**Hand-over after the visit: AC servo motor for feed axes**

The customer builds machine tools and handling gantries. They need one 1.5 kW AC servo motor for all their belt and screw axes, 20,000 a year.

**Output**
- 1.5 kW continuous at 2000 rpm (7.2 N m), 21.5 N m peak, 3000 rpm top speed.
- Their amplifier is 200 V class, three-phase. It also supplies 5 V, a 3.6 V backup battery and an RS-485 line.
- Full output all day in 40 °C air, bolted to a 300 x 300 x 12 mm metal plate.
- Slow feeds must be smooth: at most 0.1 N m of detent with the current off.

**Position**
- Angle and number of turns known at switch-on, even if the axis was moved with the power off.
- Angle true to 3 arc minutes.

**Shaft loads**
- 980 N across the tip or 490 N along the shaft, not both together.
- Belt pull averages 700 N at the tip. Bearings should last 20,000 hours at that pull and 2000 rpm.

**Must fit**
- Flange 130 mm square, corners within a 165 mm circle. Pilot 110 h7, 3 mm high. Four M8 screws on a 145 mm circle, put in from behind.
- Plain shaft, 24 h6, 50 mm usable, tip 55 mm from the mounting face, for a clamping coupling.
- Their cables take an MS3106A18-10S power plug and a ten-pole CMV1 signal plug. Supply both with the motor.
- Motors stand side by side at 150 mm centres.
- At most 165 mm behind the mounting face, and 175 mm from the shaft's axis to the top of the plugs.
- At most 8.5 kg with plugs.

**Surroundings and service**
- Coolant spray: IP67 with the plugs on, except where the shaft comes out.
- Some axes are oily there. Their workshop wants to add a stock 25 x 42 x 7 lip seal when needed.
- The workshop changes bearings itself and must not have to unsolder the power leads.

No holding brake is wanted.

## Design

**Torque from a 130 mm square**

1500 W at 2000 rpm (209 rad/s) is 7.2 N m. The flange limits the stator to about 120 mm outside. I take an 82 mm bore and a 50 mm stack. The pull on the rotor's surface is then 7.2 / (2π × 0.041² × 0.05) = 13.6 kPa continuous and 41 kPa at peak, which is reasonable for a motor without a fan.

A winding spread over many slots would run smoothly, but its coils cross each other behind the core. Twelve slots and ten poles put one coil on each tooth, and the end insulators stand only 11.3 mm beyond the stack.

**Teeth wound one at a time**

In a one-piece ring, a winding needle would have to pass through slot mouths 3.6 mm wide. I split the ring into twelve segments, each wound in the open in ordered layers, then closed and laser welded. A motor needs 1,200 laminations of 0.5 mm M400-50A, or 24 million a year, so they are stamped in a progressive die.

Each coil has 48 turns of 1.0 mm wire. A phase has two parallel paths, so 9.4 A gives 4.7 / 0.785 = 6 A/mm². I estimate 0.77 N m/A hot, hence 7.2 N m at 9.4 A, and 150 V between lines at 3000 rpm with the motor cold and unloaded, which suits the amplifier.

PBT-GF30 insulators and PET slot liners part wire from iron. A moulded ring behind the coils holds four stamped copper bars that join the coil ends.

**A steel core in a hot aluminium frame**

The frame is a length of 6063 extrusion, grooved for cooling. A die-cast tube with 1° of draft would widen by 2.3 mm over 64.5 mm, to be machined out of a wall only about 4 mm thick.

The frame is heated to 150 °C and shrunk on with 0.1 mm of grip. Aluminium outgrows steel by 11 × 10⁻⁶ × 120 mm × 75 K = 0.1 mm, so the running motor loses that grip. Two lands therefore centre the core, and epoxy fills a 0.1 mm recess between them. Peak torque shears it by only 358 N / 9,800 mm² = 0.04 MPa. A 4 mm pin backs it up.

**A rotor that turns smoothly**

Twelve slots against ten poles give 60 detents a turn, 6° apart. I use two rows of ten magnets, set 3° apart so that the rows oppose each other. The magnets' crowns have a 30 mm radius and fall away from the bore at their edges.

The two cores are pressed and sintered, so flats, ribs and keyway need no cutting; the bore is ground. One core turned over gives the skew, so both come from one die. At 3000 rpm a 16 g magnet pulls outward with 0.016 × 0.038 × 314² = 60 N. Adhesive and a 0.3 mm aramid band hold it, leaving 0.5 mm of air at the crowns.

**Belt pull on two bearings**

The bearing centres are 81.7 mm apart, and the tip is 71.3 mm ahead of the front one. A pull of 980 N puts 1,835 N on the front bearing and 855 N on the rear. I choose a 6206 and a 6204.

The C45 shaft is turned and ground. Bending is worst at the 24.6 mm relief at the inner end of the 25 mm step, 32 × 980 × 62 / (π × 24.6³) = about 42 MPa, and nearly as high at the 23.6 mm relief beside the coupling's shoulder. Even tripled by the relief's sharp corner, to 126 MPa, that stays under C45's roughly 250 MPa in rotating bending. The rear reaction also tries to tilt the frame off the front bracket. That adds about 510 N to the worst M6 screw, against some 6.7 kN of preload at 8 N m.

One bearing must hold the shaft lengthwise. If it were the front one, heat growth over 82 mm would move the encoder's disc. I hold the rear one, with a shoulder and a 4 mm steel plate outside and a shoulder and circlip inside. The front one slides against a 120 N wave washer.

**Angle and turns**

A glass code disc is read optically. Its hub sits on a 1:5 taper, which has no play. The disc is set true to 0.005 mm; at the track's 13.5 mm radius that is 1.3 arc minutes, and a stored error map takes out the rest.

Counting turns with gears would add length. The amplifier has a battery, so a small magnet in the hub's screw and a low-power sensor do it.

**Castings, plugs and water**

At 20,000 a year both brackets, the power box and the encoder cover are die-cast in A380 and machined at fits, joints and screw holes. Corner scallops run down the body, so the 13 mm heads of the M8 screws go in from behind. The front bracket's own M6 heads lie 0.6 mm below the mounting face.

Both connectors leave on one side, because the neighbours stand close on two others. O-rings of 1.5 mm in 1.2 mm glands seal the three round joints, and flat gaskets seal the box and receptacles. The front bracket has a 42 mm seat for the lip seal, 7.3 mm deep.

A plain MS3106A18-10S plug isn't watertight. The power plug is therefore a sealed CE05-6A18-10SD-D-BSS, which has the same contacts but costs more and stands 15 mm taller. Its rim lies 100 mm from the shaft's axis, the plug is at most 57 mm long and its cable clamp adds at most 16 mm, 173 mm in all.

Bearings, magnets, disc, receptacles, plugs, O-rings and standard screws are bought.

**Assembly and bearing changes**

The varnished stator goes into the hot frame. The rear bracket, with its bearing and plate already fitted, follows while the leads are passed through its window. The box goes on, and the power receptacle is soldered while lifted on a loop of slack. A tie through the empty bore then draws the slack in. The rotor enters from the front, and the front bracket closes the motor. The encoder and its cover come last; six fine wires with a service loop join the board to its receptacle.

For new bearings, the encoder and the front bracket come off, the circlip is removed, and the rotor, plate and rear bearing leave at the front. The power leads stay soldered. The encoder's offset and error map must then be stored again; how the workshop does the map without a master encoder is still to be worked out.

**Check against the brief**

- 7.2 and 21.5 N m, 3000 rpm: to be tested. The estimated margin is only about 1 % at rated torque and 4 % at peak, before saturation; that has to be worked out, and the stack lengthened if need be.
- All day at 40 °C: to be tested. With about 130 W of loss I expect up to 119 °C in the winding. The PET liners, good for about 130 °C, set the limit; beyond it, they must be aramid.
- Detent under 0.1 N m: to be tested.
- Angle and turns at switch-on: to be tested, with the finished board, the battery and the amplifier, whose RS-485 protocol I must still ask for. 3 arc minutes: to be tested; the disc's centring uses 1.3.
- 980 N: met, 1,835 N on the 6206 against 11,200 N static. 490 N: met, 610 N on the 6204 with the washer's push, against half its static 6,550 N. Life at 700 N: fatigue allows (19,500 / 1,311)³ million turns, or 27,000 hours in front, but ordinary grease may not last that long near 100 °C. The bearings must be ordered with a high-temperature grease, its life worked out and tested. At a constant 980 N it falls to 10,000 hours.
- Flange, pilot and shaft: met, 130 mm square in a 165 mm circle, 110 h7 by 3 mm, holes on 145 mm, 24 h6 with 50 mm before its relief and the tip at 55 mm. Signal plug: met. Power plug: open; the customer must still accept a sealed one with the contacts of the MS3106A18-10S.
- 150 mm centres: met; the body is 130 mm wide.
- Length: met, 146.5 of 165 mm. Height: met, 173 of 175 mm, to the end of the power plug's clamp. Mass: met, 7.4 of 8.5 kg.
- IP67: to be tested, with the sealed power plug and the signal plug on. The nitrile seals run near 100 °C, about their limit, and must become fluorocarbon.
- Lip seal: it fits. The 25 mm step it runs on is ground, since the fine spiral left by turning would wear the lip and could carry oil past it. The step isn't hardened, so the seal's life is to be tested.
- Bearing change without unsoldering: met.
- No brake: met.

The encoder board may reach 106 °C, so I specify chips graded for 125 °C. The harness plug and its header are good for only 85 °C and must be replaced by a pair graded for 125 °C.

design.py (build123d, millimetres) builds the pieces and their assembly, and ends with product, the parts list, where each made piece names the folder of its shop programs. Its other words: bodies: what moves as one, the first standing still; joins: how the copies of a body hold; joints: a tree, each at 0 in the pose drawn; flexible: thin and springy; cables: drawn only; order: each copy with the way it comes from, and how far; show: about six seconds of the product at work; stands: false if it is held, hung or bolted down; mounted: what a wall, door or bench holds; set: formed after fitting; yearly: how many are made in a year; spec: the ratings, loads, sizes and flows of such a product; drives: what moves each axis; tools: tool points with their payload. Part 1 of 3:

FILE: design.py
"""AC servo motor, 1.5 kW at 2000 rpm, 130 mm flange: 12 slots, 10 poles, absolute encoder.

Pieces on the axis are drawn with z along the shaft and y toward the connectors. Stations (*_Z) are measured from the mounting face.
"""

import functools
import math

from build123d import *


# Fits, on the diameter
K5 = 0.006  # shaft in a bearing
H6 = 0.01  # housing round a bearing
H7_PLAY = 0.02  # comes off a pilot or spigot
BOND_PLAY = 0.06  # glue line of a round seat
CORE_GRIP = 0.035  # shaft in a rotor core, both ground
# The frame is shrunk on at 150 C and bonded: two lands centre and earth the core, and epoxy between them holds it when the frame is hot.
STATOR_GRIP = 0.1
SPIGOT_SWELL = (0.01, 0.04)  # the frame's front and rear spigot grow so much on the stator, and are turned so much smaller
LEAD = 0.5  # lead-in chamfer
STOCK = 0.5  # on the faces of a casting that are machined

# Housing outline
FLANGE = 130
AXIS_H = FLANGE / 2
SCALLOP = 41.7  # from the axis to the walls of a corner scallop
SCALLOP_R = 13
CROWN_FLAT = 28  # flat band in the middle of each side
CROWN_DROP = 1.7  # the sides fall this much toward the scallops
EDGE_R = 1
FRONT_L = 17.5
FRAME_L = 64.5
REAR_L = 26.3
COVER_L = 38.2
FRAME_Z = -FRONT_L
REAR_Z = FRAME_Z - FRAME_L
COVER_Z = REAR_Z - REAR_L
TIE_R = 67.5  # the M6 screws that tie the brackets to the frame
TIE_ANGLE = 60
TIE_D = 6
TIE_CLEAR = 6.6
TIE_DEPTH = 17  # thread in the frame
DOWEL_ANGLE = 209  # clocks the rear bracket, and with it the encoder, to the frame
DOWEL_D = 6
DOWEL_L = 12
DOWEL_IN = 8  # m6 in a reamed hole of the frame
DOWEL_CLEAR = 6.1
DOWEL_HOLE = 6  # depth in the rear bracket

# Spigots, each with a 1.5 mm O-ring
SPIGOT_L = 4.5
REGISTER_L = 4.7
SPIGOT_D = 125  # on both ends of the frame
COVER_SPIGOT_D = 74
CORD = 1.5
GLAND_DEPTH = 1.2
GLAND_W = 2
GLAND_AT = 1.1  # from the joint face

# Front bracket: the 130 mm servo flange, with a 110 h7 pilot and four M8 on a 145 circle
FLANGE_T = 12
FLANGE_DRAFT = 1.5
NECK_DRAFT = 2.2
CORNER_D = 165
CORNER_R = 3
CORNER_CHAMFER = 1.3  # turned on the clipped corners
MOUNT_PCD = 145
MOUNT_D = 9
PILOT_D = 110
PILOT_H = 3
DISH_D = 90  # the face inside the pilot ring
DISH_Z = 2
POCKETS = 12
POCKET_R = (26, 42.5)
POCKET_RIB = 3.5
POCKET_DEPTH = 4
SEAL_D = 42  # seat to DIN 3760 for the optional 25 x 42 x 7 oil seal
SEAL_LEAD = (1, 15)  # length and angle of its chamfer
SEAL_Z = DISH_Z - 7.3  # the lip that the seal stops on
SEAL_LIP_D = 37
NOTCH_W = 13
NOTCH_DEPTH = 8.2
WASHER_Z = -6.3  # seat of the wave washer
FRONT_HUB_D = 70
ROOM_D = 124  # round the coil ends, in both brackets
HUB_END = -22.5
FRONT_RIB_Z = -11.5
FRONT_RIBS = 8
RIB_T = 3
LOBE_CORE = (61.8, 29, 39.6)  # outer side and both ends of the pocket in each lobe that has no screw
REAR_LOBE_CORE = (60.4, 29.8, 39.6)  # narrower, so that a bracket that is a quarter turn off stops flat on the dowel
LOBE_FLOOR = 3.5
CORNER_POCKET = (10.4, 8, 7.5)  # two in the back of each corner of the flange
CORNER_POCKET_AT = (57.2, 46)
MOUNT_SEAT_D = 13.4
INNER_POCKETS_Z = -5  # floor of the pockets round the hub
OUTER_POCKETS = (46.5, -3.5)  # from this radius out, the pockets between the ribs reach this far

# Frame
SHOULDER_BORE = 118  # the stator stops against it
RECESS_L = 26  # in the middle of the stator's seat, with a land at each end
RECESS_DEPTH = 0.1  # the epoxy's bond line
RECESS_SLOPE = 3  # of its ends
FIN_PITCH = 6
FIN_FIRST = 8.5
FIN_GROOVES = 4  # on each side of the middle band; the underside is like the top
FIN_GAP = 4.2
FIN_ROOT_D = 128
FIN_R = 0.5
SIDE_GROOVE_AT = 26
SIDE_GROOVE_W = 5
LABEL = (28, 26, 0.1)
LABEL_R = 1.5
LABEL_Z = -52.3
STATOR_PIN = (4, 6)  # through the wall under the label: it clocks the stator and backs up the shrink fit
STATOR_PIN_SUNK = 0.3

# Rear bracket
REAR_DRAFT = 1
REAR_WALL = 3.5
REAR_HUB_D = 55
REAR_SHOULDER_D = 41
COLUMN_R = 28  # six columns: three for the retainer's screws, three for the encoder base's
COLUMN_D = 7.5
COVER_SPIGOT_BORE = 66
COVER_BOSS_D = 8
COVER_BOSS_H = 11.5  # above the rear face
REAR_RIB_H = 9
EARTH_R = 38
EARTH_ANGLE = 165  # clear of the live tabs
EARTH_TURN = 65  # tightening the screw swings the terminal toward the hub
EARTH_LUG = (8, 1.6, 4.2, 14, 7)  # palm, its thickness, tube, reach from the screw, barrel
EARTH_BOSS_D = 8
EARTH_BOSS_H = 9.5
PAD_TOP = 70
PAD_BLEND = 1
PAD_CORE = (21, 6, 5)  # length, width and depth of the pockets that core out the pad
PAD_CORE_AT = 19.5  # from the middle of the pad

# Power box and MS3102A18-10P receptacle
BOX_Z = -85.8
BOX_OFF = 13.5  # from the motor's centre plane
BOX_W = 35
BOX_TOP = 91.3
BOX_R = 2
BOX_EDGE = 1.3  # round its top, as cast
BOX_DRAFT = 1
BOX_WALL = 3.2
BOX_FLOOR = 2.5
CHIN_GAP = 0.5  # the box overhangs the frame by this much air
FOOT_W = 58
FOOT_T = 5.5
FOOT_EDGE = 0.8
FOOT_SEAT = 3.5  # under the screws
FOOT_SCREWS = (19, 51)
SPOT_D = 10
WINDOW = (15, 24)  # for the leads, along and across the axis
WINDOW_Z = -95
BOX_WINDOW = (13, 18)
BOX_WINDOW_X = -6.2
WINDOW_R = 3.5
GASKET_L = 26
GASKET_W = 31
GASKET_PLAY = 0.2
GASKET_T = 1.5
GASKET_GAP = 1.2  # as clamped
GASKET_WINDOW = (8.6, 15)  # smaller than both cast windows, so that its lip is the leads' grommet
GASKET_WINDOW_Z = -93
MS_HOLES = 27
MS_FLANGE_T = 2.4
MS_THREAD = 28.6  # 1-1/8-18 UNEF
MS_PITCH = 1.41
MS_TOP = 112.5
MS_BLEND = 0.8  # at the root of the barrel
MS_SHELL = (25.4, 6)  # behind the flange
MS_PINS = 6.8  # four size 12 contacts on a square
MS_CUP = (3.8, 5)
SEAL_SHEET = 0.8  # receptacle gaskets
SEAL_GAP = 0.65  # as clamped
POWER_RING_AT = 100  # lower rim of the coupling ring
RING_SLOTS = (4, 16.8, 1.4, 0.7)  # above its knurl: count, height over the rim, width, depth

# Encoder cover and CMV1-R10P receptacle
COVER_D = 79
COVER_DRAFT = 1
COVER_R = 2.5
COVER_WALL = 2.5
COVER_SEAT = 5.5  # depth of the bore
EAR_R = 46.5
EAR_D = 10
EAR_H = 8.5
PRY = (2, 1.5)  # a step under the tip of each ear takes a screwdriver's blade
RIDGE_W = 22
RIDGE_TOP = 41.5
CMV_Z = -135.5
CMV_HOLES = 16
CMV_FLANGE_T = 1.8
CMV_BARREL = (15, 14)
CMV_SHELL = (13, 8)
CMV_HOLE = 13.5
SIGNAL_RING_AT = 45.5  # lower rim of the plug
SIGNAL_NUT_AT = 78
SIGNAL_NUT_H = 16
SIGNAL_TIE_AT = 104
SIGNAL_CABLE_D = 8.5

# Bearings: bore, outside, width, outside of the inner ring
FRONT_BEARING = (30, 62, 16, 40)  # 6206
REAR_BEARING = (20, 47, 14, 28.6)  # 6204
WAVE = (61.6, 52.3, 0.7, 2)  # outside, inside, sheet, working height
WAVE_PRESS = 0.2
FRONT_BEARING_Z = WASHER_Z - WAVE[3] - FRONT_BEARING[2]  # its rear face
REAR_BEARING_Z = -105  # its rear face
RETAINER_Z = REAR_BEARING_Z + REAR_BEARING[2]
RETAINER_D = 69
RETAINER_T = 4
RETAINER_NIP = 0.2  # the outer ring stands proud of the hub, so that the retainer clamps it
CLIP = (19, 1.2, 1.3)  # DIN 471 20 x 1.2: groove diameter, ring, groove width

# Stator
SLOTS = 12
STATOR_D = 120
STATOR_BORE = 82
SHEET_T = 0.5
SHEETS = 100
STACK = SHEETS * SHEET_T
STACK_Z = -27  # front face
TOOTH_W = 11
SLOT_BACK = 52.5
SHOE_ROOT = 43.2
SHOE_ANGLE = 12.5
SHOE_TIP = 1.1
TONGUE_AT = 57.2
TONGUE_R = 1.2
WELD_GROOVE = 0.6  # keeps the laser seam of each joint below the stator's outside
BACK_NOTCH = (STATOR_PIN[0] + 0.1, 1.5)  # behind each tooth, for the winder's chuck and the frame's pin
PEG_AT = (54.5, 2.4)
PEG_HOLE = 2
LINER_T = 0.25
LINER_L = 54.6  # laps both insulators, for 2.5 of creepage to the core
LINER_R = 0.3
LINER_SHOE = 3  # flat, along the shoe
FLAP_W = 5  # folded over the coil, for 5 of creepage to the yoke
SEPARATOR = (11.5, 63)  # film between two phases; it parts the end turns too, until they stand 2.5 apart
SEPARATOR_PLAY = 0.01
SEPARATOR_CORNER = 1
CAP_T = 3.4  # insulator under the coil end
CAP_FOOT = 2.4  # this much of it follows the tooth, between the liners
CAP_R = CAP_T - CAP_FOOT
CAP_WALL = 1.5
CAP_H = 11.3
CAP_WIDTHS = (18, 24)  # inner and outer cheek
CAP_NOTCH = (4, 2.5)
COIL_X = (43.7, 52.2)
COIL_TURNS = 8  # side by side in a layer
COIL_GAP = 0.5  # to the slot's middle

# Connection ring and bus bars
RING_Z = STACK_Z - STACK - CAP_H
RING_R = (45.3, 59.5)
RING_FLOOR = 1.8
BAR_T = 0.8
BAR_H = 3.5
BAR_SUNK = 0.8  # below the walls between the bars
BAR_SLOT = 1.15
FORK_H = 4.5  # each wire lies in a fork, which is squeezed shut and fused
FORK_PRONG = 1.3
FORK_SLOTS = (1.1, 1.9)  # for a coil's wire and for a lead's strands
FORK_SEAT = 2.5  # from the bar to the wire's axis
LUG_AT = (40, 82)  # radius and angle of the bar that the leads are tied to
LUG_WALL = 2
LUG_EYE = 3.4
LEAD_D = 2.6  # 2 mm2, ETFE
LEAD_PITCH = 2.8  # in the bundle
STRAP = (2.5, 1)  # of the leads' tie
# radius, the teeth whose coils start at the bar, and the angle of its lead's fork: U+ U- V- V+ W+ W- U- U+ V+ V- W- W+
BARS = {"Star": (47.2, (1, 2, 5, 6, 9, 10), None), "U": (50.7, (0, 7), 97), "V": (54.2, (3, 8), 107), "W": (57.7, (-1, 4), 114)}

# Rotor
POLES = 10
ROTOR_D = 80.4  # over the magnets
CORE_L = 26
CORE_FLAT = 35.7
CORE_BORE = 32
CORE_RIB = 1.2
CORE_Z = -26  # front face
SKEW = 3  # between the two rows
MAGNET_W = 21.5
MAGNET_R = 30  # the crown falls away from the bore toward both edges, against cogging
MAGNET_CENTRE = ROTOR_D / 2 - MAGNET_R  # of the crown, from the axis
MAGNET_PLAY = 0.2
BAND_T = 0.3
BAND_SETBACK = 0.5  # from the cores' outer faces
KEY = (10, 8, 50)  # DIN 6885 A; it fills the keyway of both cores
KEY_DEPTH = 5
KEYWAY_TO = 19.3
# The cores' outer faces are the two balancing planes. One hole in each, opposite the key, makes up for the room left round the key;
# each rotor is then spun and drilled further on the same circle to G2.5, 9 g mm a plane.
BALANCE_R = 28
BALANCE_HOLE = (4, 4.5)

# Shaft: plain end, 24 h6, for a clamping coupling
SHAFT_D = 24
SHAFT_L = 55
H6_PLAY = 0.006
TIP_CHAMFER = 0.8
SHOULDER_D = 25
SHOULDER_Z = 3
JOURNAL_Z = -7
COLLAR_D = 37
WAIST_D = 26
TAIL_D = 11  # at its root
TAIL_TAPER = 5  # 1:5, which centres the encoder's hub without play
TAIL_Z = -107.8
TAIL_L = 8
TAIL_THREAD = 11  # M4
RELIEF = (2, 0.2)  # width and depth at each ground shoulder

# Encoder
HUB_D = 16
HUB_Z = TAIL_Z - 0.5  # clear of the shoulder, so that it seats on the taper
HUB_L = 15.5  # leaves 1.6 between the disc and its sensor
HUB_SOCKET = (13, 5.2)  # room for the screw's head and a socket spanner
HUB_BORE_L = 8
HUB_FLANGE = (24, 2)
DISC = (34, 1)
COUNT_MAGNET = (6, 2.5)  # 95 mT across its sensor, 1.2 away
MAGNET_SCREW = (4, 12, 8, 4.2)  # thread, length, flats, head
BASE_D = 47
BASE_WALL = 2
BASE_H = 18
BASE_HOLE = 21
BASE_EAR = (8, 3)
POST_R = 22.5
POST_D = 6.5
POST_ANGLE = 30
GUIDE_ANGLES = (120, 330)  # two pins that locate the board, one way only
GUIDE_PIN = (2, 2.4)
GUIDE_POST_D = 3.6
GUIDE_HOLE = 2.1
BOARD_D = 56
BOARD_T = 1.6
BOARD_FLAT = 24
BOARD_Z = COVER_Z - BASE_H
HEADER_Y = 7.5  # the keyed header on the board
TRACK_R = 13.5  # of the code track on the disc

# Socket screws: head diameter, head height, key. Pan heads: diameter, height. Spring washers, DIN 7980: outside, thickness
CAP_HEADS = {3: (5.5, 3, 2.5), 4: (7, 4, 3), 6: (10, 6, 5)}
PAN_HEADS = {2.5: (5, 2.1), 2.9: (5.5, 2.4), 4: (8, 3.1)}
LOCK_WASHERS = {3: (5.6, 1), 4: (7, 1.2), 6: (9.9, 1.6)}
PLAIN_WASHER = (7, 3.2, 0.5)  # ISO 7089 M3
PITCH = {2.5: 0.45, 3: 0.5, 4: 0.7, 6: 1}
CLEAR = {2.5: 2.9, 3: 3.4, 4: 4.5}
THREAD_DEPTH = {"foot": 6.4, "box": 7.5, "ridge": 4.4, "cover": 7.5, "base": 7, "earth": 6.3, "retainer": 12}

UP = (Align.CENTER, Align.CENTER, Align.MIN)
DOWN = (Align.CENTER, Align.CENTER, Align.MAX)


def polar(radius, angle):
    return radius * math.cos(math.radians(angle)), radius * math.sin(math.radians(angle))


def lean(depth, angle):
    return depth * math.tan(math.radians(angle))


def around(radius, count, first):
    return [polar(radius, first + k * 360 / count) for k in range(count)]


def grid(along, across, x=0, y=0):
    return [(x + i * along / 2, y + j * across / 2) for i, j in ((-1, -1), (1, -1), (1, 1), (-1, 1))]


def drilled_depth(d, thread):
    """Full-diameter depth of the tap drill under a blind thread."""
    return thread + 1.6 * PITCH[d]


TIES = around(TIE_R, 4, TIE_ANGLE)
DOWEL_AT = polar(TIE_R, DOWEL_ANGLE)
EARTH_AT = polar(EARTH_R, EARTH_ANGLE)
MOUNT_HOLES = around(MOUNT_PCD / 2, 4, 45)
RETAINER_SCREWS = around(COLUMN_R, 3, 0)
BASE_SCREWS = around(COLUMN_R, 3, 60)
COVER_SCREWS = around(EAR_R, 4, 45)
POSTS = around(POST_R, 3, POST_ANGLE)
GUIDES = [polar(POST_R, a) for a in GUIDE_ANGLES]
BOARD_GUIDES = [(-x, y) for x, y in GUIDES]  # the board lies turned over
FOOT_Z = REAR_Z - REAR_L / 2


def outline(points, plane=Plane.XY):
    """A closed outline through (u, v), or (u, v, corner radius)."""
    with BuildSketch() as flat:
        Polygon(*[p[:2] for p in points], align=None)
        for u, v, radius in (p for p in points if len(p) == 3):
            fillet(flat.vertices().sort_by_distance((u, v, 0))[0], radius)
    face = flat.face()
    return plane * (face if face.normal_at().Z > 0 else -face)


def half_section(points):
    """The outline (radius, z) of a round feature."""
    return outline(points, Plane.XZ)


def boss(d, height, draft, edge=0):
    """A tapered boss or core pin from z = 0, upward or downward, d across at its root."""
    tip = d / 2 - lean(abs(height), draft)
    with BuildPart() as pin:
        revolve(half_section([(0, 0), (d / 2, 0), (tip, height, edge) if edge else (tip, height), (0, height)]), Axis.Z)
    return pin.part


def rib(length, height):
    """A cast rib along x that stands on z = 0, rounded at its crest and its roots."""
    crest, root = RIB_T / 2 - lean(height, 4), RIB_T / 2
    flank = [(root + 1.5, -1), (root + 1.5, 0), (root, 0, 0.8), (crest, height, 0.8)]
    with BuildPart() as web:
        extrude(outline(flank + [(-y, *rest) for y, *rest in flank[::-1]], Plane.YZ), amount=length)
    return web.part


def tapped_hole(d, thread):
    """A blind thread downward from z = 0, with its tap drill and the drill's point."""
    core, depth = (d - PITCH[d]) / 2, drilled_depth(d, thread)
    with BuildPart() as hole:
        revolve(half_section([(0, 0), (d / 2, 0), (d / 2, -thread), (core, -thread), (core, -depth), (0, -depth - lean(core, 20))]), Axis.Z)
    return hole.part


def blind_hole(d, depth):
    with BuildPart() as hole:
        revolve(half_section([(0, 0), (d / 2, 0), (d / 2, -depth), (0, -depth - lean(d / 2, 20))]), Axis.Z)
    return hole.part


def sector_pocket(radii, count, rib, corner, depth, draft):
    """One of count cast pockets between radial ribs, from z = 0, with a rounded floor."""
    half = 180 / count
    apex = rib / 2 / math.sin(math.radians(half))
    x, y = polar(2 * radii[1], half)
    with BuildPart() as pocket:
        with BuildSketch() as mouth:
            Circle(radii[1])
            Circle(radii[0], mode=Mode.SUBTRACT)
            Polygon((apex, 0), (apex + x, -y), (apex + x, y), align=None, mode=Mode.INTERSECT)
            fillet(mouth.vertices(), corner)
        extrude(amount=abs(depth), taper=draft)
        fillet(pocket.faces().sort_by(Axis.Z)[-1].edges(), 1.5)
        if depth < 0:
            mirror(about=Plane.XY, mode=Mode.REPLACE)
    return pocket.part


def spigot_contour(d, face, way, swell=0):
    """A spigot that stands on the face at that z: its O-ring gland and lead-in, from the root to the tip."""
    r, floor = (d - H7_PLAY - swell) / 2, d / 2 - GLAND_DEPTH
    steps = [(r, 0), (r, GLAND_AT), (floor, GLAND_AT), (floor, GLAND_AT + GLAND_W), (r, GLAND_AT + GLAND_W), (r, SPIGOT_L - LEAD), (r - LEAD, SPIGOT_L)]
    return [(radius, face + way * z) for radius, z in steps]


def register_contour(face, way):
    """A bracket's bore for the frame's spigot, from its lead-in in the face at that z."""
    return [(SPIGOT_D / 2 + LEAD, face), (SPIGOT_D / 2, face + way * LEAD), (SPIGOT_D / 2, face + way * REGISTER_L)]


@functools.cache
def housing_outline():
    """Flat top and bottom, crowned sides, and a scallop behind each mounting hole."""
    side, bend = AXIS_H - CROWN_DROP, SCALLOP + SCALLOP_R
    with BuildSketch() as section:
        with BuildLine():
            Line((AXIS_H, 0), (AXIS_H, CROWN_FLAT / 2))
            TangentArc((AXIS_H, CROWN_FLAT / 2), (side, SCALLOP), tangent=(0, 1))
            Line((side, SCALLOP), (bend, SCALLOP))
            TangentArc((bend, SCALLOP), (SCALLOP, bend), tangent=(-1, 0))
            Polyline((SCALLOP, bend), (SCALLOP, AXIS_H), (0, AXIS_H), (0, 0), (AXIS_H, 0))
        make_face()
        fillet([section.vertices().sort_by_distance((*p, 0))[0] for p in ((side, SCALLOP), (SCALLOP, AXIS_H))], EDGE_R)
        mirror(about=Plane.YZ)
        mirror(about=Plane.XZ)
    return section.sketch


def lobe_core(depth, size=LOBE_CORE):
    """The pocket in the lobe at 30 degrees, from z = 0 upward or downward."""
    side, near, far = size
    with BuildPart() as pocket:
        with BuildSketch() as mouth:
            with Locations((side, near)):
                Rectangle(side, far - near, align=(Align.MAX, Align.MIN))
            Circle(SPIGOT_D / 2 + 2, mode=Mode.SUBTRACT)
            fillet(mouth.vertices(), 1.8)
        extrude(amount=abs(depth), taper=2)
        fillet(pocket.faces().sort_by(Axis.Z)[-1].edges(), 1)
        if depth < 0:
            mirror(about=Plane.XY, mode=Mode.REPLACE)
    return pocket.part


# ---------------------------------------------------------------- housing


def corner_pockets():
    """The two pockets beside a mounting screw's seat, from the back of the flange."""
    with BuildPart() as pockets:
        with BuildSketch(Plane.XY.offset(-FLANGE_T)) as mouth:
            with Locations(Location(CORNER_POCKET_AT, 0), Location(CORNER_POCKET_AT[::-1], 90)):
                Rectangle(*CORNER_POCKET[:2])
            with Locations(MOUNT_HOLES[0]):
                Circle(MOUNT_SEAT_D / 2, mode=Mode.SUBTRACT)
            fillet(mouth.vertices(), 1.1)
        extrude(amount=CORNER_POCKET[2], taper=3)
        fillet(pockets.edges().group_by(Axis.Z)[-1], 0.6)
    return pockets.part


def notch_walls():
    with BuildPart() as walls:
        with Locations([(*at, OUTER_POCKETS[1] + 1) for at in TIES]):
            add(boss(NOTCH_W + 5, FRONT_RIB_Z - OUTER_POCKETS[1] - 0.5, 3, 1))
        Cylinder(ROOM_D / 2 + 0.5, FLANGE, mode=Mode.INTERSECT)
    return walls.part


def front_casting():
    """The front bracket as it leaves the die, which parts at the back of the flange."""
    end, joint, seat = HUB_END - STOCK, FRAME_Z - STOCK, FRONT_BEARING[1] / 2
    hub, room = FRONT_HUB_D / 2, ROOM_D / 2
    with BuildPart() as casting:
        with BuildSketch(Plane.XY.offset(-FLANGE_T)) as flange:
            Rectangle(FLANGE, FLANGE)
            Circle(CORNER_D / 2, mode=Mode.INTERSECT)
            fillet(flange.vertices(), CORNER_R)
        extrude(amount=FLANGE_T + STOCK, taper=FLANGE_DRAFT)
        with BuildSketch(Plane.XY.offset(-FLANGE_T).rotated((0, 180, 0))):
            add(housing_outline())
        extrude(amount=FRONT_L - FLANGE_T + STOCK, taper=NECK_DRAFT)
        pilot = PILOT_D / 2 + STOCK
        revolve(half_section([(0, 0), (pilot + 2, 0), (pilot + 2, STOCK), (pilot + 0.15, STOCK, 0.6), (pilot, PILOT_H + STOCK), (0, PILOT_H + STOCK)]), Axis.Z)
        revolve(half_section([(0, PILOT_H + 1), (DISH_D / 2 + 0.8, PILOT_H + 1), (DISH_D / 2 - 0.8, DISH_Z, 1), (0, DISH_Z)]), Axis.Z, mode=Mode.SUBTRACT)
        with Locations((0, 0, DISH_Z)), PolarLocations(0, POCKETS, 180 / POCKETS):
            add(sector_pocket(POCKET_R, POCKETS, POCKET_RIB, 3, -POCKET_DEPTH, 10), mode=Mode.SUBTRACT)
        # bearing seat, and the room for the coil ends with its ribs
        lip = [(SEAL_D / 2 - 0.8, SEAL_Z + STOCK, 0.8), (SEAL_LIP_D / 2 - 0.4, SEAL_Z + STOCK), (SEAL_LIP_D / 2 - 0.6, WASHER_Z - STOCK)]
        bore = [(0, DISH_Z), (SEAL_D / 2 - 0.3, DISH_Z), *lip, (seat - 0.95, WASHER_Z - STOCK, 0.8), (seat - 0.28, end), (0, end)]
        revolve(half_section([(0, joint), (0, FRONT_RIB_Z), (room - 0.3, FRONT_RIB_Z), (room, joint)]), Axis.Z, mode=Mode.SUBTRACT)
        with Locations((0, 0, FRONT_RIB_Z)):
            add(boss(FRONT_HUB_D + 1.2, end - FRONT_RIB_Z, 3))
        revolve(half_section(bore), Axis.Z, mode=Mode.SUBTRACT)
        with Locations((0, 0, FRONT_RIB_Z)), PolarLocations(0, FRONT_RIBS, TIE_ANGLE + 180 / FRONT_RIBS):
            add(sector_pocket((hub + 0.6, room - 3), FRONT_RIBS, RIB_T + 0.4, 3, INNER_POCKETS_Z - FRONT_RIB_Z, 3), mode=Mode.SUBTRACT)
            add(sector_pocket((OUTER_POCKETS[0], room - 0.3), FRONT_RIBS, RIB_T, 3, OUTER_POCKETS[1] - FRONT_RIB_Z, 2), mode=Mode.SUBTRACT)
        # a notch for each tie screw's head, open to the nearest side, and a wall behind it
        add(notch_walls())
        with BuildSketch(Plane.XY.offset(-NOTCH_DEPTH)):
            for k, at in enumerate(TIES):
                with Locations(Location(at, 90 * (k + 1))):
                    SlotCenterPoint((NOTCH_W / 2, 0), (0, 0), NOTCH_W - 0.5)
        extrude(amount=NOTCH_DEPTH + 1, taper=-3.4, mode=Mode.SUBTRACT)
        with Locations([(*at, STOCK) for at in MOUNT_HOLES]):
            add(boss(MOUNT_D - 0.5, -FLANGE_T - STOCK, 2.7), mode=Mode.SUBTRACT)
        with Locations([(*at, joint) for at in TIES]):
            add(boss(TIE_CLEAR - 0.4, FRONT_L - NOTCH_DEPTH + STOCK, 2.9), mode=Mode.SUBTRACT)
        with Locations((0, 0, joint)), PolarLocations(0, 4):
            add(lobe_core(FRONT_L + STOCK - LOBE_FLOOR), mode=Mode.SUBTRACT)
        with PolarLocations(0, 4):
            add(corner_pockets(), mode=Mode.SUBTRACT)
    return casting.part


PILOT_R = (PILOT_D - H7_PLAY) / 2
FRONT_FACE = [(0, PILOT_H), (PILOT_D / 2 - LEAD, PILOT_H), (PILOT_R, PILOT_H - LEAD), (PILOT_R, 0), (CORNER_D / 2 - CORNER_CHAMFER, 0), (CORNER_D / 2 + 1, -CORNER_CHAMFER - 1)]
FRONT_BORE = [((FRONT_BEARING[1] + H6) / 2 + LEAD, HUB_END), ((FRONT_BEARING[1] + H6) / 2, HUB_END + LEAD), ((FRONT_BEARING[1] + H6) / 2, WASHER_Z), (SEAL_LIP_D / 2, WASHER_Z), (SEAL_LIP_D / 2, SEAL_Z)]
SEAL_BORE = [(SEAL_D / 2 + lean(*SEAL_LEAD), DISH_Z), (SEAL_D / 2, DISH_Z - SEAL_LEAD[0]), (SEAL_D / 2, SEAL_Z)]
LOBE_R = 78  # clears the lobes of the housing outline


def make_front_bracket():
    with BuildPart() as bracket:
        add(front_casting())
        revolve(half_section([*FRONT_FACE, (FRONT_FACE[-1][0], 5), (0, 5)]), Axis.Z, mode=Mode.SUBTRACT)
        clear = ROOM_D / 2 - 2
        joint = [(LOBE_R, FRAME_Z), *register_contour(FRAME_Z, 1), (clear, FRAME_Z + REGISTER_L), (clear, HUB_END), *FRONT_BORE, *SEAL_BORE[::-1], (0, DISH_Z), (0, HUB_END - 2), (LOBE_R, HUB_END - 2)]
        revolve(half_section(joint), Axis.Z, mode=Mode.SUBTRACT)
        with Locations(MOUNT_HOLES):
            Hole(MOUNT_D / 2)
        with Locations([(*at, -NOTCH_DEPTH) for at in TIES]):
            Hole(TIE_CLEAR / 2)
    return bracket.part


@functools.cache
def frame_section():
    """The extruded section, without its bore."""
    with BuildSketch() as grooves:
        with Locations([(side * (FIN_FIRST + k * FIN_PITCH), 0) for side in (-1, 1) for k in range(FIN_GROOVES)]):
            Rectangle(FIN_GAP, 2 * FLANGE)
        with Locations((0, SIDE_GROOVE_AT), (0, -SIDE_GROOVE_AT)):
            Rectangle(2 * FLANGE, SIDE_GROOVE_W)
        Circle(FIN_ROOT_D / 2, mode=Mode.SUBTRACT)
    with BuildSketch() as section:
        add(housing_outline())
        smooth = section.vertices()
        add(grooves.sketch, mode=Mode.SUBTRACT)
        fillet([v for v in section.vertices() if all((v.center() - old.center()).length > 0.01 for old in smooth)], FIN_R)
    return section.sketch


FRAME_END = -FRAME_L - SPIGOT_L
SEAT_R = (STATOR_D - STATOR_GRIP) / 2
FRAME_SPIGOTS = [(0, 1, SPIGOT_SWELL[0]), (-FRAME_L, -1, SPIGOT_SWELL[1])]
STATOR_PIN_AT = (-AXIS_H, 0, LABEL_Z - FRAME_Z)
# From the rear: lead-in, stator seat, shoulder
FRAME_BORE = [(SEAT_R + LEAD, FRAME_END), (SEAT_R, FRAME_END + LEAD), (SEAT_R, STACK_Z - FRAME_Z), (SHOULDER_BORE / 2, STACK_Z - FRAME_Z), (SHOULDER_BORE / 2, SPIGOT_L)]
RECESS_RAMP = RECESS_DEPTH / lean(1, RECESS_SLOPE)
RECESS_Z = [STACK_Z - FRAME_Z - STACK / 2 + side * (RECESS_L / 2 + RECESS_RAMP) for side in (-1, 1)]
FRAME_RECESS = [(SEAT_R, RECESS_Z[0]), (SEAT_R + RECESS_DEPTH, RECESS_Z[0] + RECESS_RAMP), (SEAT_R + RECESS_DEPTH, RECESS_Z[1] - RECESS_RAMP), (SEAT_R, RECESS_Z[1])]


def make_frame():
    with BuildPart() as frame:
        extrude(frame_section(), amount=FRAME_L, dir=(0, 0, -1))
        for face, way, swell in FRAME_SPIGOTS:
            revolve(half_section([(0, face), *spigot_contour(SPIGOT_D, face, way, swell), (0, face + way * SPIGOT_L)]), Axis.Z)
        revolve(half_section([(0, FRAME_END), *FRAME_BORE, (0, SPIGOT_L)]), Axis.Z, mode=Mode.SUBTRACT)
        revolve(half_section([(0, RECESS_Z[0]), *FRAME_RECESS, (0, RECESS_Z[1])]), Axis.Z, mode=Mode.SUBTRACT)
        for z, flip in ((0, 0), (-FRAME_L, 180)):
            with Locations([Location((*at, z), (flip, 0, 0)) for at in TIES]):
                add(tapped_hole(TIE_D, TIE_DEPTH), mode=Mode.SUBTRACT)
        with Locations(Location((*DOWEL_AT, -FRAME_L), (180, 0, 0))):
            add(blind_hole(DOWEL_D, DOWEL_IN + 1), mode=Mode.SUBTRACT)
        with Locations(Location(STATOR_PIN_AT, (0, -90, 0))):
            Hole(STATOR_PIN[0] / 2, STATOR_PIN[1])
    return frame.part


REAR_SEAT = RETAINER_Z - RETAINER_NIP - REAR_Z  # the hub's end, from the joint face
REAR_FLOOR = REAR_WALL - REAR_L
PAD_PLANE = Plane((BOX_OFF, PAD_TOP, 0), x_dir=(0, 0, 1), z_dir=(0, 1, 0))  # x along the axis, y across


def rear_room():
    """What the die's core leaves free in the rear bracket, before hub, bosses and ribs."""
    top, room = STOCK, ROOM_D / 2
    with BuildPart() as core:
        revolve(half_section([(0, top), (room, top), (room - lean(top - REAR_FLOOR, 1.8), REAR_FLOOR, 1.5), (0, REAR_FLOOR)]), Axis.Z)
    return core.part


def pad_opening(at, length, width, corner, depth, floor=0):
    """A tapered opening under the power box, from 1 above the pad down."""
    with BuildPart() as opening:
        with BuildSketch(Plane((BOX_OFF + at[1], PAD_TOP + 1, at[0]), x_dir=(0, 0, 1), z_dir=(0, -1, 0))):
            RectangleRounded(length, width, corner)
        extrude(amount=depth + 1, taper=2.5)
        if floor:
            fillet(opening.faces().sort_by(Axis.Y)[0].edges(), floor)
    return opening.part


def pad_openings():
    """The window for the leads, and a pocket on each side of it."""
    pockets = [pad_opening((-REAR_L / 2, side * PAD_CORE_AT), *PAD_CORE[:2], 2.5, PAD_CORE[2], 1) for side in (-1, 1)]
    return [pad_opening((WINDOW_Z - REAR_Z, 0), *WINDOW, WINDOW_R, 16), *pockets]


def rear_casting():
    """The rear bracket as it leaves the die, which parts at the joint face; a slide forms the window."""
    back, seat = -REAR_L - STOCK, REAR_BEARING[1] / 2
    hub_h = REAR_SEAT + STOCK - REAR_FLOOR
    with BuildPart() as casting:
        with BuildSketch(Plane.XY.offset(STOCK).rotated((0, 180, 0))):
            add(housing_outline())
        extrude(amount=STOCK - back, taper=REAR_DRAFT)
        with BuildSketch(Plane.XY.offset(STOCK).rotated((0, 180, 0))):
            with Locations((-BOX_OFF, PAD_TOP + 0.8)):
                RectangleRounded(FOOT_W, 11, EDGE_R, align=(Align.CENTER, Align.MAX))
        extrude(amount=STOCK - back, taper=REAR_DRAFT)
        fillet([e for e in casting.edges() if e.length > REAR_L and math.dist((e.center().X, e.center().Y), (BOX_OFF - FOOT_W / 2, AXIS_H)) < 0.5], PAD_BLEND)
        inner, outer = COVER_SPIGOT_BORE / 2, COVER_SPIGOT_D / 2 + STOCK
        revolve(half_section([(inner - 0.7, back), (outer + 0.15, back), (outer - 0.1, back - SPIGOT_L), (inner - 0.3, back - SPIGOT_L)]), Axis.Z)
        add(rear_room(), mode=Mode.SUBTRACT)
        # bearing hub, screw columns, bosses and ribs
        with Locations((0, 0, REAR_FLOOR)):
            add(boss(REAR_HUB_D + 2 * lean(hub_h, 2.6), hub_h, 2.6))
            with Locations(RETAINER_SCREWS + BASE_SCREWS):
                add(boss(COLUMN_D + 2 * lean(hub_h, 2.6), hub_h, 2.6))
            with Locations(COVER_SCREWS):
                add(boss(COVER_BOSS_D + 1, COVER_BOSS_H - REAR_WALL, 3.5, 1))
            with Locations(EARTH_AT):
                add(boss(EARTH_BOSS_D + 1, EARTH_BOSS_H - REAR_WALL + STOCK, 4))
        roots = casting.edges().filter_by_position(Axis.Z, REAR_FLOOR - 0.01, REAR_FLOOR + 0.01)
        fillet([e for e in roots if (e @ 0).length < ROOM_D / 2 - 2], 0.8)
        with Locations((0, 0, REAR_FLOOR)), PolarLocations(REAR_HUB_D / 2 - 1, 4, 45):
            add(rib((ROOM_D - REAR_HUB_D) / 2 + 1, REAR_RIB_H - REAR_WALL))
        shoulder = REAR_BEARING_Z - REAR_Z + STOCK
        bore = [(0, REAR_SEAT + STOCK), (seat - 0.28, REAR_SEAT + STOCK), (seat - 0.9, shoulder, 0.8), (REAR_SHOULDER_D / 2 - 0.8, shoulder), (REAR_SHOULDER_D / 2 - 0.4, back), (0, back)]
        revolve(half_section(bore), Axis.Z, mode=Mode.SUBTRACT)
        add(pad_openings(), mode=Mode.SUBTRACT)
        for z, way in ((STOCK, -1), (back, 1)):
            with Locations([(*at, z) for at in TIES]):
                add(boss(TIE_CLEAR - 0.4, way * (STOCK - back) / 2, 2.5), mode=Mode.SUBTRACT)
        with Locations((0, 0, STOCK)), PolarLocations(0, 3, -90, 270):
            add(lobe_core(REAR_FLOOR - STOCK, REAR_LOBE_CORE), mode=Mode.SUBTRACT)
        with Locations((*DOWEL_AT, STOCK)):
            add(boss(DOWEL_CLEAR - 0.3, REAR_FLOOR + 1.5, 1.2, 1), mode=Mode.SUBTRACT)
    return casting.part


REAR_BORE = [
    ((REAR_BEARING[1] + H6) / 2 + LEAD, REAR_SEAT), ((REAR_BEARING[1] + H6) / 2, REAR_SEAT - LEAD), ((REAR_BEARING[1] + H6) / 2, REAR_BEARING_Z - REAR_Z),
    (REAR_SHOULDER_D / 2, REAR_BEARING_Z - REAR_Z), (REAR_SHOULDER_D / 2, -REAR_L),
]
HUB_FACE_R = COLUMN_R + COLUMN_D / 2 + 1
REAR_FACE_R = LOBE_R + 5  # clears the pad


def make_rear_bracket():
    with BuildPart() as bracket:
        add(rear_casting())
        joint = [(REAR_FACE_R, 0), *register_contour(0, -1), (HUB_FACE_R, -REGISTER_L), (HUB_FACE_R, REAR_SEAT), *REAR_BORE, (0, -REAR_L), (0, 2), (REAR_FACE_R, 2)]
        revolve(half_section(joint), Axis.Z, mode=Mode.SUBTRACT)
        end, inner = -REAR_L - SPIGOT_L, COVER_SPIGOT_BORE / 2
        back = [(REAR_FACE_R, -REAR_L), *spigot_contour(COVER_SPIGOT_D, -REAR_L, -1), (inner, end), (inner, -REAR_L), (0, -REAR_L), (0, end - 2), (REAR_FACE_R, end - 2)]
        revolve(half_section(back), Axis.Z, mode=Mode.SUBTRACT)
        # the pad, with a shallow slot that sets the gasket's squeeze
        with BuildSketch(PAD_PLANE):
            Rectangle(FLANGE, FLANGE)
        extrude(amount=3, mode=Mode.SUBTRACT)
        with BuildSketch(PAD_PLANE):
            Rectangle(FLANGE, GASKET_W + GASKET_PLAY)
        extrude(amount=-GASKET_GAP, mode=Mode.SUBTRACT)
        with Locations(PAD_PLANE), Locations(grid(*FOOT_SCREWS, -REAR_L / 2)):
            add(tapped_hole(3, THREAD_DEPTH["foot"]), mode=Mode.SUBTRACT)
        with Locations(TIES):
            Hole(TIE_CLEAR / 2)
        with Locations([(*at, REAR_SEAT) for at in RETAINER_SCREWS]):
            add(tapped_hole(4, THREAD_DEPTH["retainer"]), mode=Mode.SUBTRACT)
        with Locations(DOWEL_AT):
            add(blind_hole(DOWEL_CLEAR, DOWEL_HOLE), mode=Mode.SUBTRACT)
        with Locations((*EARTH_AT, EARTH_BOSS_H - REAR_L)):  # bare seat for the earth terminal
            Cylinder(EARTH_BOSS_D / 2 + 0.25, 1, align=UP, mode=Mode.SUBTRACT)
            add(tapped_hole(4, THREAD_DEPTH["earth"]), mode=Mode.SUBTRACT)
        for places, d, depth in ((COVER_SCREWS, 4, THREAD_DEPTH["cover"]), (BASE_SCREWS, 3, THREAD_DEPTH["base"])):
            with Locations([Location((*at, -REAR_L), (180, 0, 0)) for at in places]):
                add(tapped_hole(d, depth), mode=Mode.SUBTRACT)
    return bracket.part


# The power box stands on z = 0, about the receptacle's axis; x runs along the shaft.
BOX_H = BOX_TOP - PAD_TOP
FOOT_X = FOOT_Z - BOX_Z
CHIN_H = PAD_TOP - AXIS_H - CHIN_GAP
CHIN_X = REAR_Z - BOX_Z + 0.5
BOX_SCREWS = grid(MS_HOLES, MS_HOLES)
BOX_FEET = grid(*FOOT_SCREWS, FOOT_X)


def box_casting():
    """The power box as it leaves the die, which parts under the foot."""
    root = BOX_W + 2 * lean(BOX_H + STOCK, BOX_DRAFT)
    with BuildPart() as casting:
        with BuildSketch(Plane.XY.offset(-STOCK)):
            with Locations((FOOT_X, 0)):
                RectangleRounded(REAR_L, FOOT_W, BOX_R)
        extrude(amount=FOOT_T + STOCK, taper=2.2)
        fillet(casting.edges().group_by(Axis.Z)[-1], FOOT_EDGE)
        with BuildSketch(Plane.XY.offset(-STOCK)):
            RectangleRounded(root, root, BOX_R + 0.4)
        extrude(amount=BOX_H + 2 * STOCK, taper=BOX_DRAFT)
        fillet(casting.edges().group_by(Axis.Z)[-1], BOX_EDGE)
        fillet([e for e in casting.edges().filter_by_position(Axis.Z, FOOT_T - 0.01, FOOT_T + 0.01) if abs(e.center().Y) < root / 2 and e.center().X > -root / 2], 1.5)
        # the chin hangs down over the frame
        with BuildSketch(Plane.XY.offset(-STOCK).rotated((180, 0, 0))):
            with Locations(((CHIN_X + root / 2) / 2, 0)):
                RectangleRounded(root / 2 - CHIN_X, root, BOX_R + 0.4)
        extrude(amount=CHIN_H - STOCK, taper=2.5)
        # room for the solder cups, with a column in each corner
        with BuildSketch(Plane.XY.offset(BOX_H + STOCK).rotated((180, 0, 0))) as room:
            Rectangle(BOX_W - 2 * BOX_WALL, BOX_W - 2 * BOX_WALL)
            with Locations(BOX_SCREWS):
                Circle(3.4, mode=Mode.SUBTRACT)
            fillet(room.vertices(), 2.2)
        extrude(amount=BOX_H + STOCK - BOX_FLOOR, taper=2.2, mode=Mode.SUBTRACT)
        with BuildSketch(Plane.XY.offset(-STOCK)):
            with Locations((BOX_WINDOW_X, 0)):
                RectangleRounded(*BOX_WINDOW, WINDOW_R)
        extrude(amount=BOX_FLOOR + STOCK, taper=5, mode=Mode.SUBTRACT)
    return casting.part


def make_power_box():
    with BuildPart() as box:
        add(box_casting())
        with Locations((0, 0, BOX_H)):
            Box(FOOT_W, FOOT_W, 2, align=UP, mode=Mode.SUBTRACT)
        with Locations((CHIN_X, 0, 0)):
            Box(FOOT_W, 2 * FOOT_W, 2 * CHIN_H, align=(Align.MAX, Align.CENTER, Align.MAX), mode=Mode.SUBTRACT)
        with Locations([(*at, FOOT_SEAT) for at in BOX_FEET]):
            Cylinder(SPOT_D / 2, FOOT_T, align=UP, mode=Mode.SUBTRACT)
            Hole(CLEAR[3] / 2)
        with Locations([(*at, BOX_H) for at in BOX_SCREWS]):
            add(tapped_hole(3, THREAD_DEPTH["box"]), mode=Mode.SUBTRACT)
    return box.part


def make_box_gasket():
    with BuildPart() as gasket:
        with BuildSketch():
            RectangleRounded(GASKET_L, GASKET_W, 1)
            with Locations((GASKET_WINDOW_Z - FOOT_Z, 0)):
                RectangleRounded(*GASKET_WINDOW, WINDOW_R, mode=Mode.SUBTRACT)
        extrude(amount=GASKET_T)
    return gasket.part


RIDGE_PLANE = Plane((0, RIDGE_TOP, CMV_Z - COVER_Z), x_dir=(0, 0, 1), z_dir=(0, 1, 0))
RIDGE_SCREWS = grid(CMV_HOLES, CMV_HOLES)


def cover_casting():
    """The encoder cover as it leaves the die, which parts at the mouth."""
    outer, inner, floor = COVER_D / 2, COVER_SPIGOT_D / 2 - 0.3, COVER_WALL - COVER_L
    with BuildPart() as casting:
        revolve(half_section([(0, STOCK), (outer, STOCK), (outer - lean(COVER_L, COVER_DRAFT), -COVER_L, COVER_R), (0, -COVER_L)]), Axis.Z)
        with BuildSketch(Plane.XY.offset(STOCK).rotated((0, 180, 0))):
            with Locations((0, RIDGE_TOP + 1)):
                RectangleRounded(RIDGE_W + 1.4, 15, 1.5, align=(Align.CENTER, Align.MAX))
        extrude(amount=COVER_L + STOCK, taper=COVER_DRAFT)
        fillet([e for e in casting.edges() if e.length > COVER_L / 2 and abs(abs(e.center().X) - RIDGE_W / 2) < 1 and 0 < e.center().Y < outer - 1], 0.8)
        with BuildSketch(Plane.XY.offset(STOCK).rotated((0, 180, 0))):
            with PolarLocations(EAR_R, 4, 45):
                SlotCenterPoint((-EAR_D / 2, 0), (0, 0), EAR_D)
        extrude(amount=EAR_H + STOCK, taper=1.8)
        fillet([e for e in casting.edges().filter_by_position(Axis.Z, -EAR_H - 0.01, -EAR_H + 0.01) if math.hypot(e.center().X, e.center().Y) < outer], 0.8)
        revolve(half_section([(0, STOCK), (inner, STOCK), (inner - lean(-floor, 1.6), floor, 1.5), (0, floor)]), Axis.Z, mode=Mode.SUBTRACT)
    return casting.part


COVER_BORE = [(COVER_SPIGOT_D / 2 + LEAD, 0), (COVER_SPIGOT_D / 2, -LEAD), (COVER_SPIGOT_D / 2, -COVER_SEAT), (COVER_SPIGOT_D / 2 - 1, -COVER_SEAT - 1)]

PRY_STEP = [(EAR_R + EAR_D / 2 - PRY[0], 0), (EAR_R + EAR_D / 2 - PRY[0], -PRY[1]), (EAR_R + EAR_D / 2 + 1, -PRY[1])]


def make_encoder_cover():
    with BuildPart() as cover:
        add(cover_casting())
        revolve(half_section([(0, 2), (PRY_STEP[-1][0], 2), *PRY_STEP[::-1], *COVER_BORE, (0, COVER_BORE[-1][1])]), Axis.Z, mode=Mode.SUBTRACT)
        with BuildSketch(RIDGE_PLANE):
            Rectangle(FLANGE, RIDGE_W + 6)
        extrude(amount=2, mode=Mode.SUBTRACT)
        with Locations(RIDGE_PLANE):
            Hole(CMV_HOLE / 2, 10)
            with Locations(RIDGE_SCREWS):
                add(tapped_hole(2.5, THREAD_DEPTH["ridge"]), mode=Mode.SUBTRACT)
        with Locations(COVER_SCREWS):
            Hole(CLEAR[4] / 2)
    return cover.part


def make_label():
    with BuildPart() as label:
        with BuildSketch():
            RectangleRounded(LABEL[0], LABEL[1], LABEL_R)
        extrude(amount=LABEL[2])
    return label.part



HALF_SLOT = 180 / SLOTS
SHOE = polar(STATOR_BORE / 2 + SHOE_TIP, SHOE_ANGLE)
SHOE_SLOPE = math.degrees(math.atan2(SHOE[1] - TOOTH_W / 2, SHOE_ROOT - SHOE[0]))


@functools.cache
def lamination_outline():
    """One tooth with its part of the yoke: a tongue on one edge and a groove in the other line the segments up for welding."""
    flank = [(*polar(STATOR_BORE / 2 - 2, SHOE_ANGLE),), (*SHOE, 0.4), (SHOE_ROOT, TOOTH_W / 2, 0.5), (SLOT_BACK, TOOTH_W / 2, 0.5), (SLOT_BACK, lean(SLOT_BACK, HALF_SLOT)), polar(STATOR_D, HALF_SLOT)]
    with BuildSketch() as segment:
        add(outline([(x, -y, *r) for x, y, *r in flank] + flank[::-1]))
        Circle(STATOR_D / 2, mode=Mode.INTERSECT)
        Circle(STATOR_BORE / 2, mode=Mode.SUBTRACT)
        with Locations(polar(TONGUE_AT, HALF_SLOT)):
            Circle(TONGUE_R)
        with Locations(polar(TONGUE_AT, -HALF_SLOT)):
            Circle(TONGUE_R + 0.02, mode=Mode.SUBTRACT)
        with Locations(polar(STATOR_D / 2, HALF_SLOT), polar(STATOR_D / 2, -HALF_SLOT)):
            Circle(WELD_GROOVE, mode=Mode.SUBTRACT)
        with Locations((STATOR_D / 2, 0)):
            RectangleRounded(2 * BACK_NOTCH[1], BACK_NOTCH[0], 0.3, mode=Mode.SUBTRACT)
    return segment.sketch


PEGS = [(PEG_AT[0], side * PEG_AT[1]) for side in (-1, 1)]


def make_stator_lamination():
    with BuildPart() as sheet:
        extrude(lamination_outline(), amount=SHEET_T, dir=(0, 0, 1))
        with Locations(PEGS):
            Hole(PEG_HOLE / 2)
    return sheet.part


LINER_BEND = LINER_R + LINER_T / 2
FLAP_FOLD = 90 + HALF_SLOT

def liner_path():
    """The film's middle line: along the shoe, the tooth's flank and the yoke, and back down the slot beside its middle."""
    shoe, yoke, flank = SHOE_ROOT + lean(LINER_T / 2, SHOE_SLOPE / 2), SLOT_BACK - LINER_T / 2, (TOOTH_W + LINER_T) / 2
    crease = lean(yoke, HALF_SLOT) - (LINER_T + SEPARATOR_PLAY) / polar(1, HALF_SLOT)[0]
    dx, dy = polar(LINER_SHOE + lean(LINER_BEND, SHOE_SLOPE / 2), 180 - SHOE_SLOPE)
    du, dv = polar(FLAP_W, 90 + FLAP_FOLD)
    return [(shoe + dx, flank + dy), (shoe, flank), (yoke, flank), (yoke, crease), (yoke + du, crease + dv)]


def folded_film(path):
    with BuildPart() as liner:
        with BuildSketch():
            with BuildLine():
                FilletPolyline(*path, radius=LINER_BEND)
            trace(line_width=LINER_T)
        extrude(amount=LINER_L / 2, both=True)
    return liner.part


def open_liner():
    """Before winding, the flap stands out in line with the yoke."""
    *legs, (yoke, crease), _ = liner_path()
    gain = 2 * lean(LINER_BEND, FLAP_FOLD / 2) - LINER_BEND * math.radians(FLAP_FOLD)
    return folded_film([*legs, (yoke, crease + FLAP_W - gain)])


def make_slot_liner():
    """Wraps one side of a coil, centred on z = 0; its flap is folded in after winding."""
    return folded_film(liner_path())


SEPARATOR_R = SLOT_BACK / polar(1, HALF_SLOT)[0] - 0.05 - SEPARATOR[0] / 2  # its edge stands on the yoke


def make_phase_separator():
    with BuildPart() as film:
        with BuildSketch():
            RectangleRounded(*SEPARATOR, SEPARATOR_CORNER)
        extrude(amount=LINER_T)
    return film.part


CAP_X = (COIL_X[0] - CAP_WALL, COIL_X[1] + CAP_WALL)
CAP_HALF = TOOTH_W / 2 + LINER_T
PEG_H = 2.5


def make_tooth_insulator():
    """Sits on the end of a segment at z = 0: a foot like the tooth, and on it a saddle for the coil between two cheeks."""
    flank, cheek, plate = TOOTH_W / 2, CAP_WIDTHS[1] / 2, (PEG_AT[0] + CAP_WALL, PEG_AT[1] + 2)
    foot = [
        (CAP_X[0], flank + lean(SHOE_ROOT - CAP_X[0], SHOE_SLOPE), 0.25), (SHOE_ROOT, flank, 0.5), (SLOT_BACK, flank, 0.5), (SLOT_BACK, cheek - 0.5, 0.5),
        (CAP_X[1], cheek - 0.5, 0.5), (CAP_X[1], plate[1], 0.5), (*plate, 0.8),
    ]
    with BuildPart() as cap:
        with BuildSketch(Plane.XY.offset(CAP_FOOT).rotated((180, 0, 0))):
            add(outline([(x, -y, r) for x, y, r in foot] + foot[::-1]))
        extrude(amount=CAP_FOOT, taper=1)
        with BuildSketch(Plane.YZ.offset(CAP_X[0] + CAP_WALL / 2)):
            with Locations((0, CAP_FOOT)):
                SlotOverall(TOOTH_W, 2 * CAP_R)
                Rectangle(TOOTH_W, CAP_R, align=(Align.CENTER, Align.MIN), mode=Mode.INTERSECT)
        extrude(amount=CAP_X[1] - CAP_X[0] - CAP_WALL)
        with BuildSketch(Plane.XY.offset(CAP_FOOT)):
            for x, width in zip((CAP_X[0] + CAP_WALL / 2, CAP_X[1] - CAP_WALL / 2), CAP_WIDTHS):
                with Locations((x, 0)):
                    RectangleRounded(CAP_WALL, width, 0.5)
        extrude(amount=CAP_H - CAP_FOOT, taper=0.8)
        with Locations(PEGS):
            add(boss(PEG_HOLE - 0.1, -PEG_H, 1, 0.4))
        # notch for a lug of the connection ring
        with BuildSketch(Plane.YZ.offset(COIL_X[1] - 1)):
            with Locations((0, CAP_H - CAP_NOTCH[1])):
                Trapezoid(CAP_NOTCH[0], CAP_NOTCH[1] + 1, 93, align=(Align.CENTER, Align.MIN))
        extrude(amount=CAP_WALL + 2, mode=Mode.SUBTRACT)
    return cap.part


def coil_build(x):
    """How thick the winding stands on the tooth at x."""
    return lean(x, HALF_SLOT) - COIL_GAP - CAP_HALF


def make_coil():
    """48 turns in nested layers of eight and seven, centred on z = 0."""
    wire = (COIL_X[1] - COIL_X[0]) / COIL_TURNS
    length = STACK + 2 * CAP_T
    with BuildPart() as coil:  # the room that the turns take
        for k in range(COIL_TURNS):
            build = coil_build(COIL_X[0] + (k + 0.3) * wire)
            with BuildSketch(Plane.YZ.offset(COIL_X[0] + k * wire)):
                RectangleRounded(2 * (CAP_HALF + build), length + 2 * build, CAP_R + build)
                RectangleRounded(2 * CAP_HALF, length, CAP_R, mode=Mode.SUBTRACT)
            extrude(amount=wire)
    return coil.part


RING_H = RING_FLOOR + BAR_H + BAR_SUNK


def make_connection_ring():
    """Lies on the outer cheeks at z = 0, with four grooves that open to -z, and an eye for the leads' tie."""
    slope = lean(RING_H, 0.7)
    section = [(RING_R[0], 0), (RING_R[0] + slope, -RING_H)]
    for radius, _, _ in BARS.values():
        section += [(radius - BAR_SLOT / 2 - slope, -RING_H), (radius - BAR_SLOT / 2, -RING_FLOOR), (radius + BAR_SLOT / 2, -RING_FLOOR), (radius + BAR_SLOT / 2 + slope, -RING_H)]
    section += [(RING_R[1] - slope, -RING_H), (RING_R[1], 0)]
    with BuildPart() as ring:
        revolve(half_section(section), Axis.Z)
        with BuildSketch():
            with PolarLocations(CAP_X[1] - CAP_WALL / 2 + 0.2, SLOTS // 2):
                RectangleRounded(CAP_WALL, CAP_NOTCH[0] - 0.1, 0.5)
        extrude(amount=CAP_NOTCH[1] - 0.5, taper=3)
        with BuildSketch(Plane.XY.rotated((180, 0, 0))):
            with PolarLocations(LUG_AT[0], 1, -LUG_AT[1]):
                with Locations((-LUG_WALL / 2, 0)):
                    RectangleRounded(RING_R[0], LUG_EYE + 2 * LUG_WALL, LUG_WALL, align=(Align.MIN, Align.CENTER))
                with Locations((LUG_WALL / 2, 0)):
                    RectangleRounded(RING_R[0], LUG_EYE, 0.4, align=(Align.MIN, Align.CENTER), mode=Mode.SUBTRACT)
            Circle(RING_R[0] + 0.5, mode=Mode.INTERSECT)
        extrude(amount=RING_H, taper=0.7)
    return ring.part


def make_lead_tie():
    """Round the bar of the ring's eye and the four leads behind it; x is the radius, and z = 0 the ring's face."""
    bar, bundle = LUG_WALL / 2 + 0.05, (LEAD_PITCH + LEAD_D) / 2
    side = [(bar, 0, 0.05), (bundle, -RING_H - LEAD_D / 2, LEAD_D / 2), (bundle, -RING_H - 2 * bundle, LEAD_D / 2)]
    with BuildPart() as tie:
        with BuildSketch(Plane.XZ):
            loop = outline([(LUG_AT[0] + x, *rest) for x, *rest in side] + [(LUG_AT[0] - x, *rest) for x, *rest in side[::-1]])
            add(offset(loop, STRAP[1], mode=Mode.PRIVATE))
            add(loop, mode=Mode.SUBTRACT)
        extrude(amount=STRAP[0] / 2, both=True)
        with Locations((LUG_AT[0] - 0.5, 0, 0.1)):
            Box(4.4, 4.6, 3.8, align=UP)
    return tie.part


def forks(phase):
    """The angle and the slot of each fork of a bar."""
    _, teeth, lead = BARS[phase]
    return sorted([(k * 360 / SLOTS, FORK_SLOTS[0]) for k in teeth] + ([(lead, FORK_SLOTS[1])] if lead else []))


def fork_span(phase, angle, slot):
    half = math.degrees((slot / 2 + FORK_PRONG) / BARS[phase][0])
    return angle - half, angle + half


def bus_bar(phase):
    """Strip on edge, from z = 0 down, with a fork for each wire."""
    radius, spans = BARS[phase][0], [fork_span(phase, *fork) for fork in forks(phase)]
    with BuildPart() as bar:
        for first, last, height in [(spans[0][0], spans[-1][1], BAR_H)] + [(*span, BAR_H + FORK_H) for span in spans]:
            with BuildSketch():
                with BuildLine():
                    CenterArc((0, 0), radius, first, last - first)
                trace(line_width=BAR_T)
            extrude(amount=height, dir=(0, 0, -1))
        for angle, slot in forks(phase):  # the forks are drawn open
            with BuildSketch(Plane(polar(radius, angle), x_dir=polar(1, angle + 90), z_dir=polar(1, angle))):
                with Locations((0, -BAR_H - FORK_SEAT - FORK_H / 2)):
                    SlotCenterToCenter(FORK_H, slot, rotation=90)
            extrude(amount=BAR_T, both=True, mode=Mode.SUBTRACT)
    return bar.part


def make_star_bar():
    return bus_bar("Star")


def make_u_bar():
    return bus_bar("U")


def make_v_bar():
    return bus_bar("V")


def make_w_bar():
    return bus_bar("W")


# ---------------------------------------------------------------- rotor

CORE_END = CORE_Z - 2 * CORE_L
TAIL_END = TAIL_Z - TAIL_L
CLIP_Z = REAR_BEARING_Z - CLIP[2]
CENTRE_HOLE = (4.25, 60)  # DIN 332 A2 without its pilot
TAIL_CENTRE = 6.7  # DIN 332 D M4 without its counterbore
# diameter, start, end and whether it is ground, from the tip to the collar and from the tail's root to the collar
SHAFT_FRONT = [(SHAFT_D - H6_PLAY, SHAFT_L, SHOULDER_Z, True), (SHOULDER_D, SHOULDER_Z, JOURNAL_Z, True), (FRONT_BEARING[0] + K5, JOURNAL_Z, FRONT_BEARING_Z, True)]
SHAFT_REAR = [(REAR_BEARING[0] + K5, TAIL_Z, RETAINER_Z, True), (WAIST_D, RETAINER_Z, CORE_END, False), (CORE_BORE + CORE_GRIP, CORE_END, CORE_Z, True)]


def tail_radius(z):
    return (TAIL_D - (TAIL_Z - z) / TAIL_TAPER) / 2


TAIL_RELIEF = TAIL_Z - RELIEF[0]
TAIL_CONE = [(tail_radius(TAIL_END + 0.3), TAIL_END + 0.3), (tail_radius(TAIL_RELIEF), TAIL_RELIEF)]  # ground
TAIL_NECK = TAIL_CONE[1][0] - RELIEF[1]
TAIL = [(TAIL_CONE[0][0] - 0.3, TAIL_END), *TAIL_CONE, (TAIL_NECK, TAIL_RELIEF), (TAIL_NECK, TAIL_Z)]


def step_lead(k, d, first_chamfer):
    return first_chamfer if k == 0 else 0.3 if d == SHOULDER_D else LEAD


def shaft_contour(steps, first_chamfer):
    """From an end of the shaft to its collar: each step with a lead-in, each ground one with a relief at its shoulder."""
    points = []
    for k, (d, start, end, ground) in enumerate(steps):
        way, lead = math.copysign(1, end - start), step_lead(k, d, first_chamfer)
        points += [(d / 2 - lead, start), (d / 2, start + way * lead)]
        relief = end - way * RELIEF[0]
        points += [(d / 2, relief), (d / 2 - RELIEF[1], relief), (d / 2 - RELIEF[1], end)] if ground else [(d / 2, end)]
    return points + [(COLLAR_D / 2, steps[-1][2])]
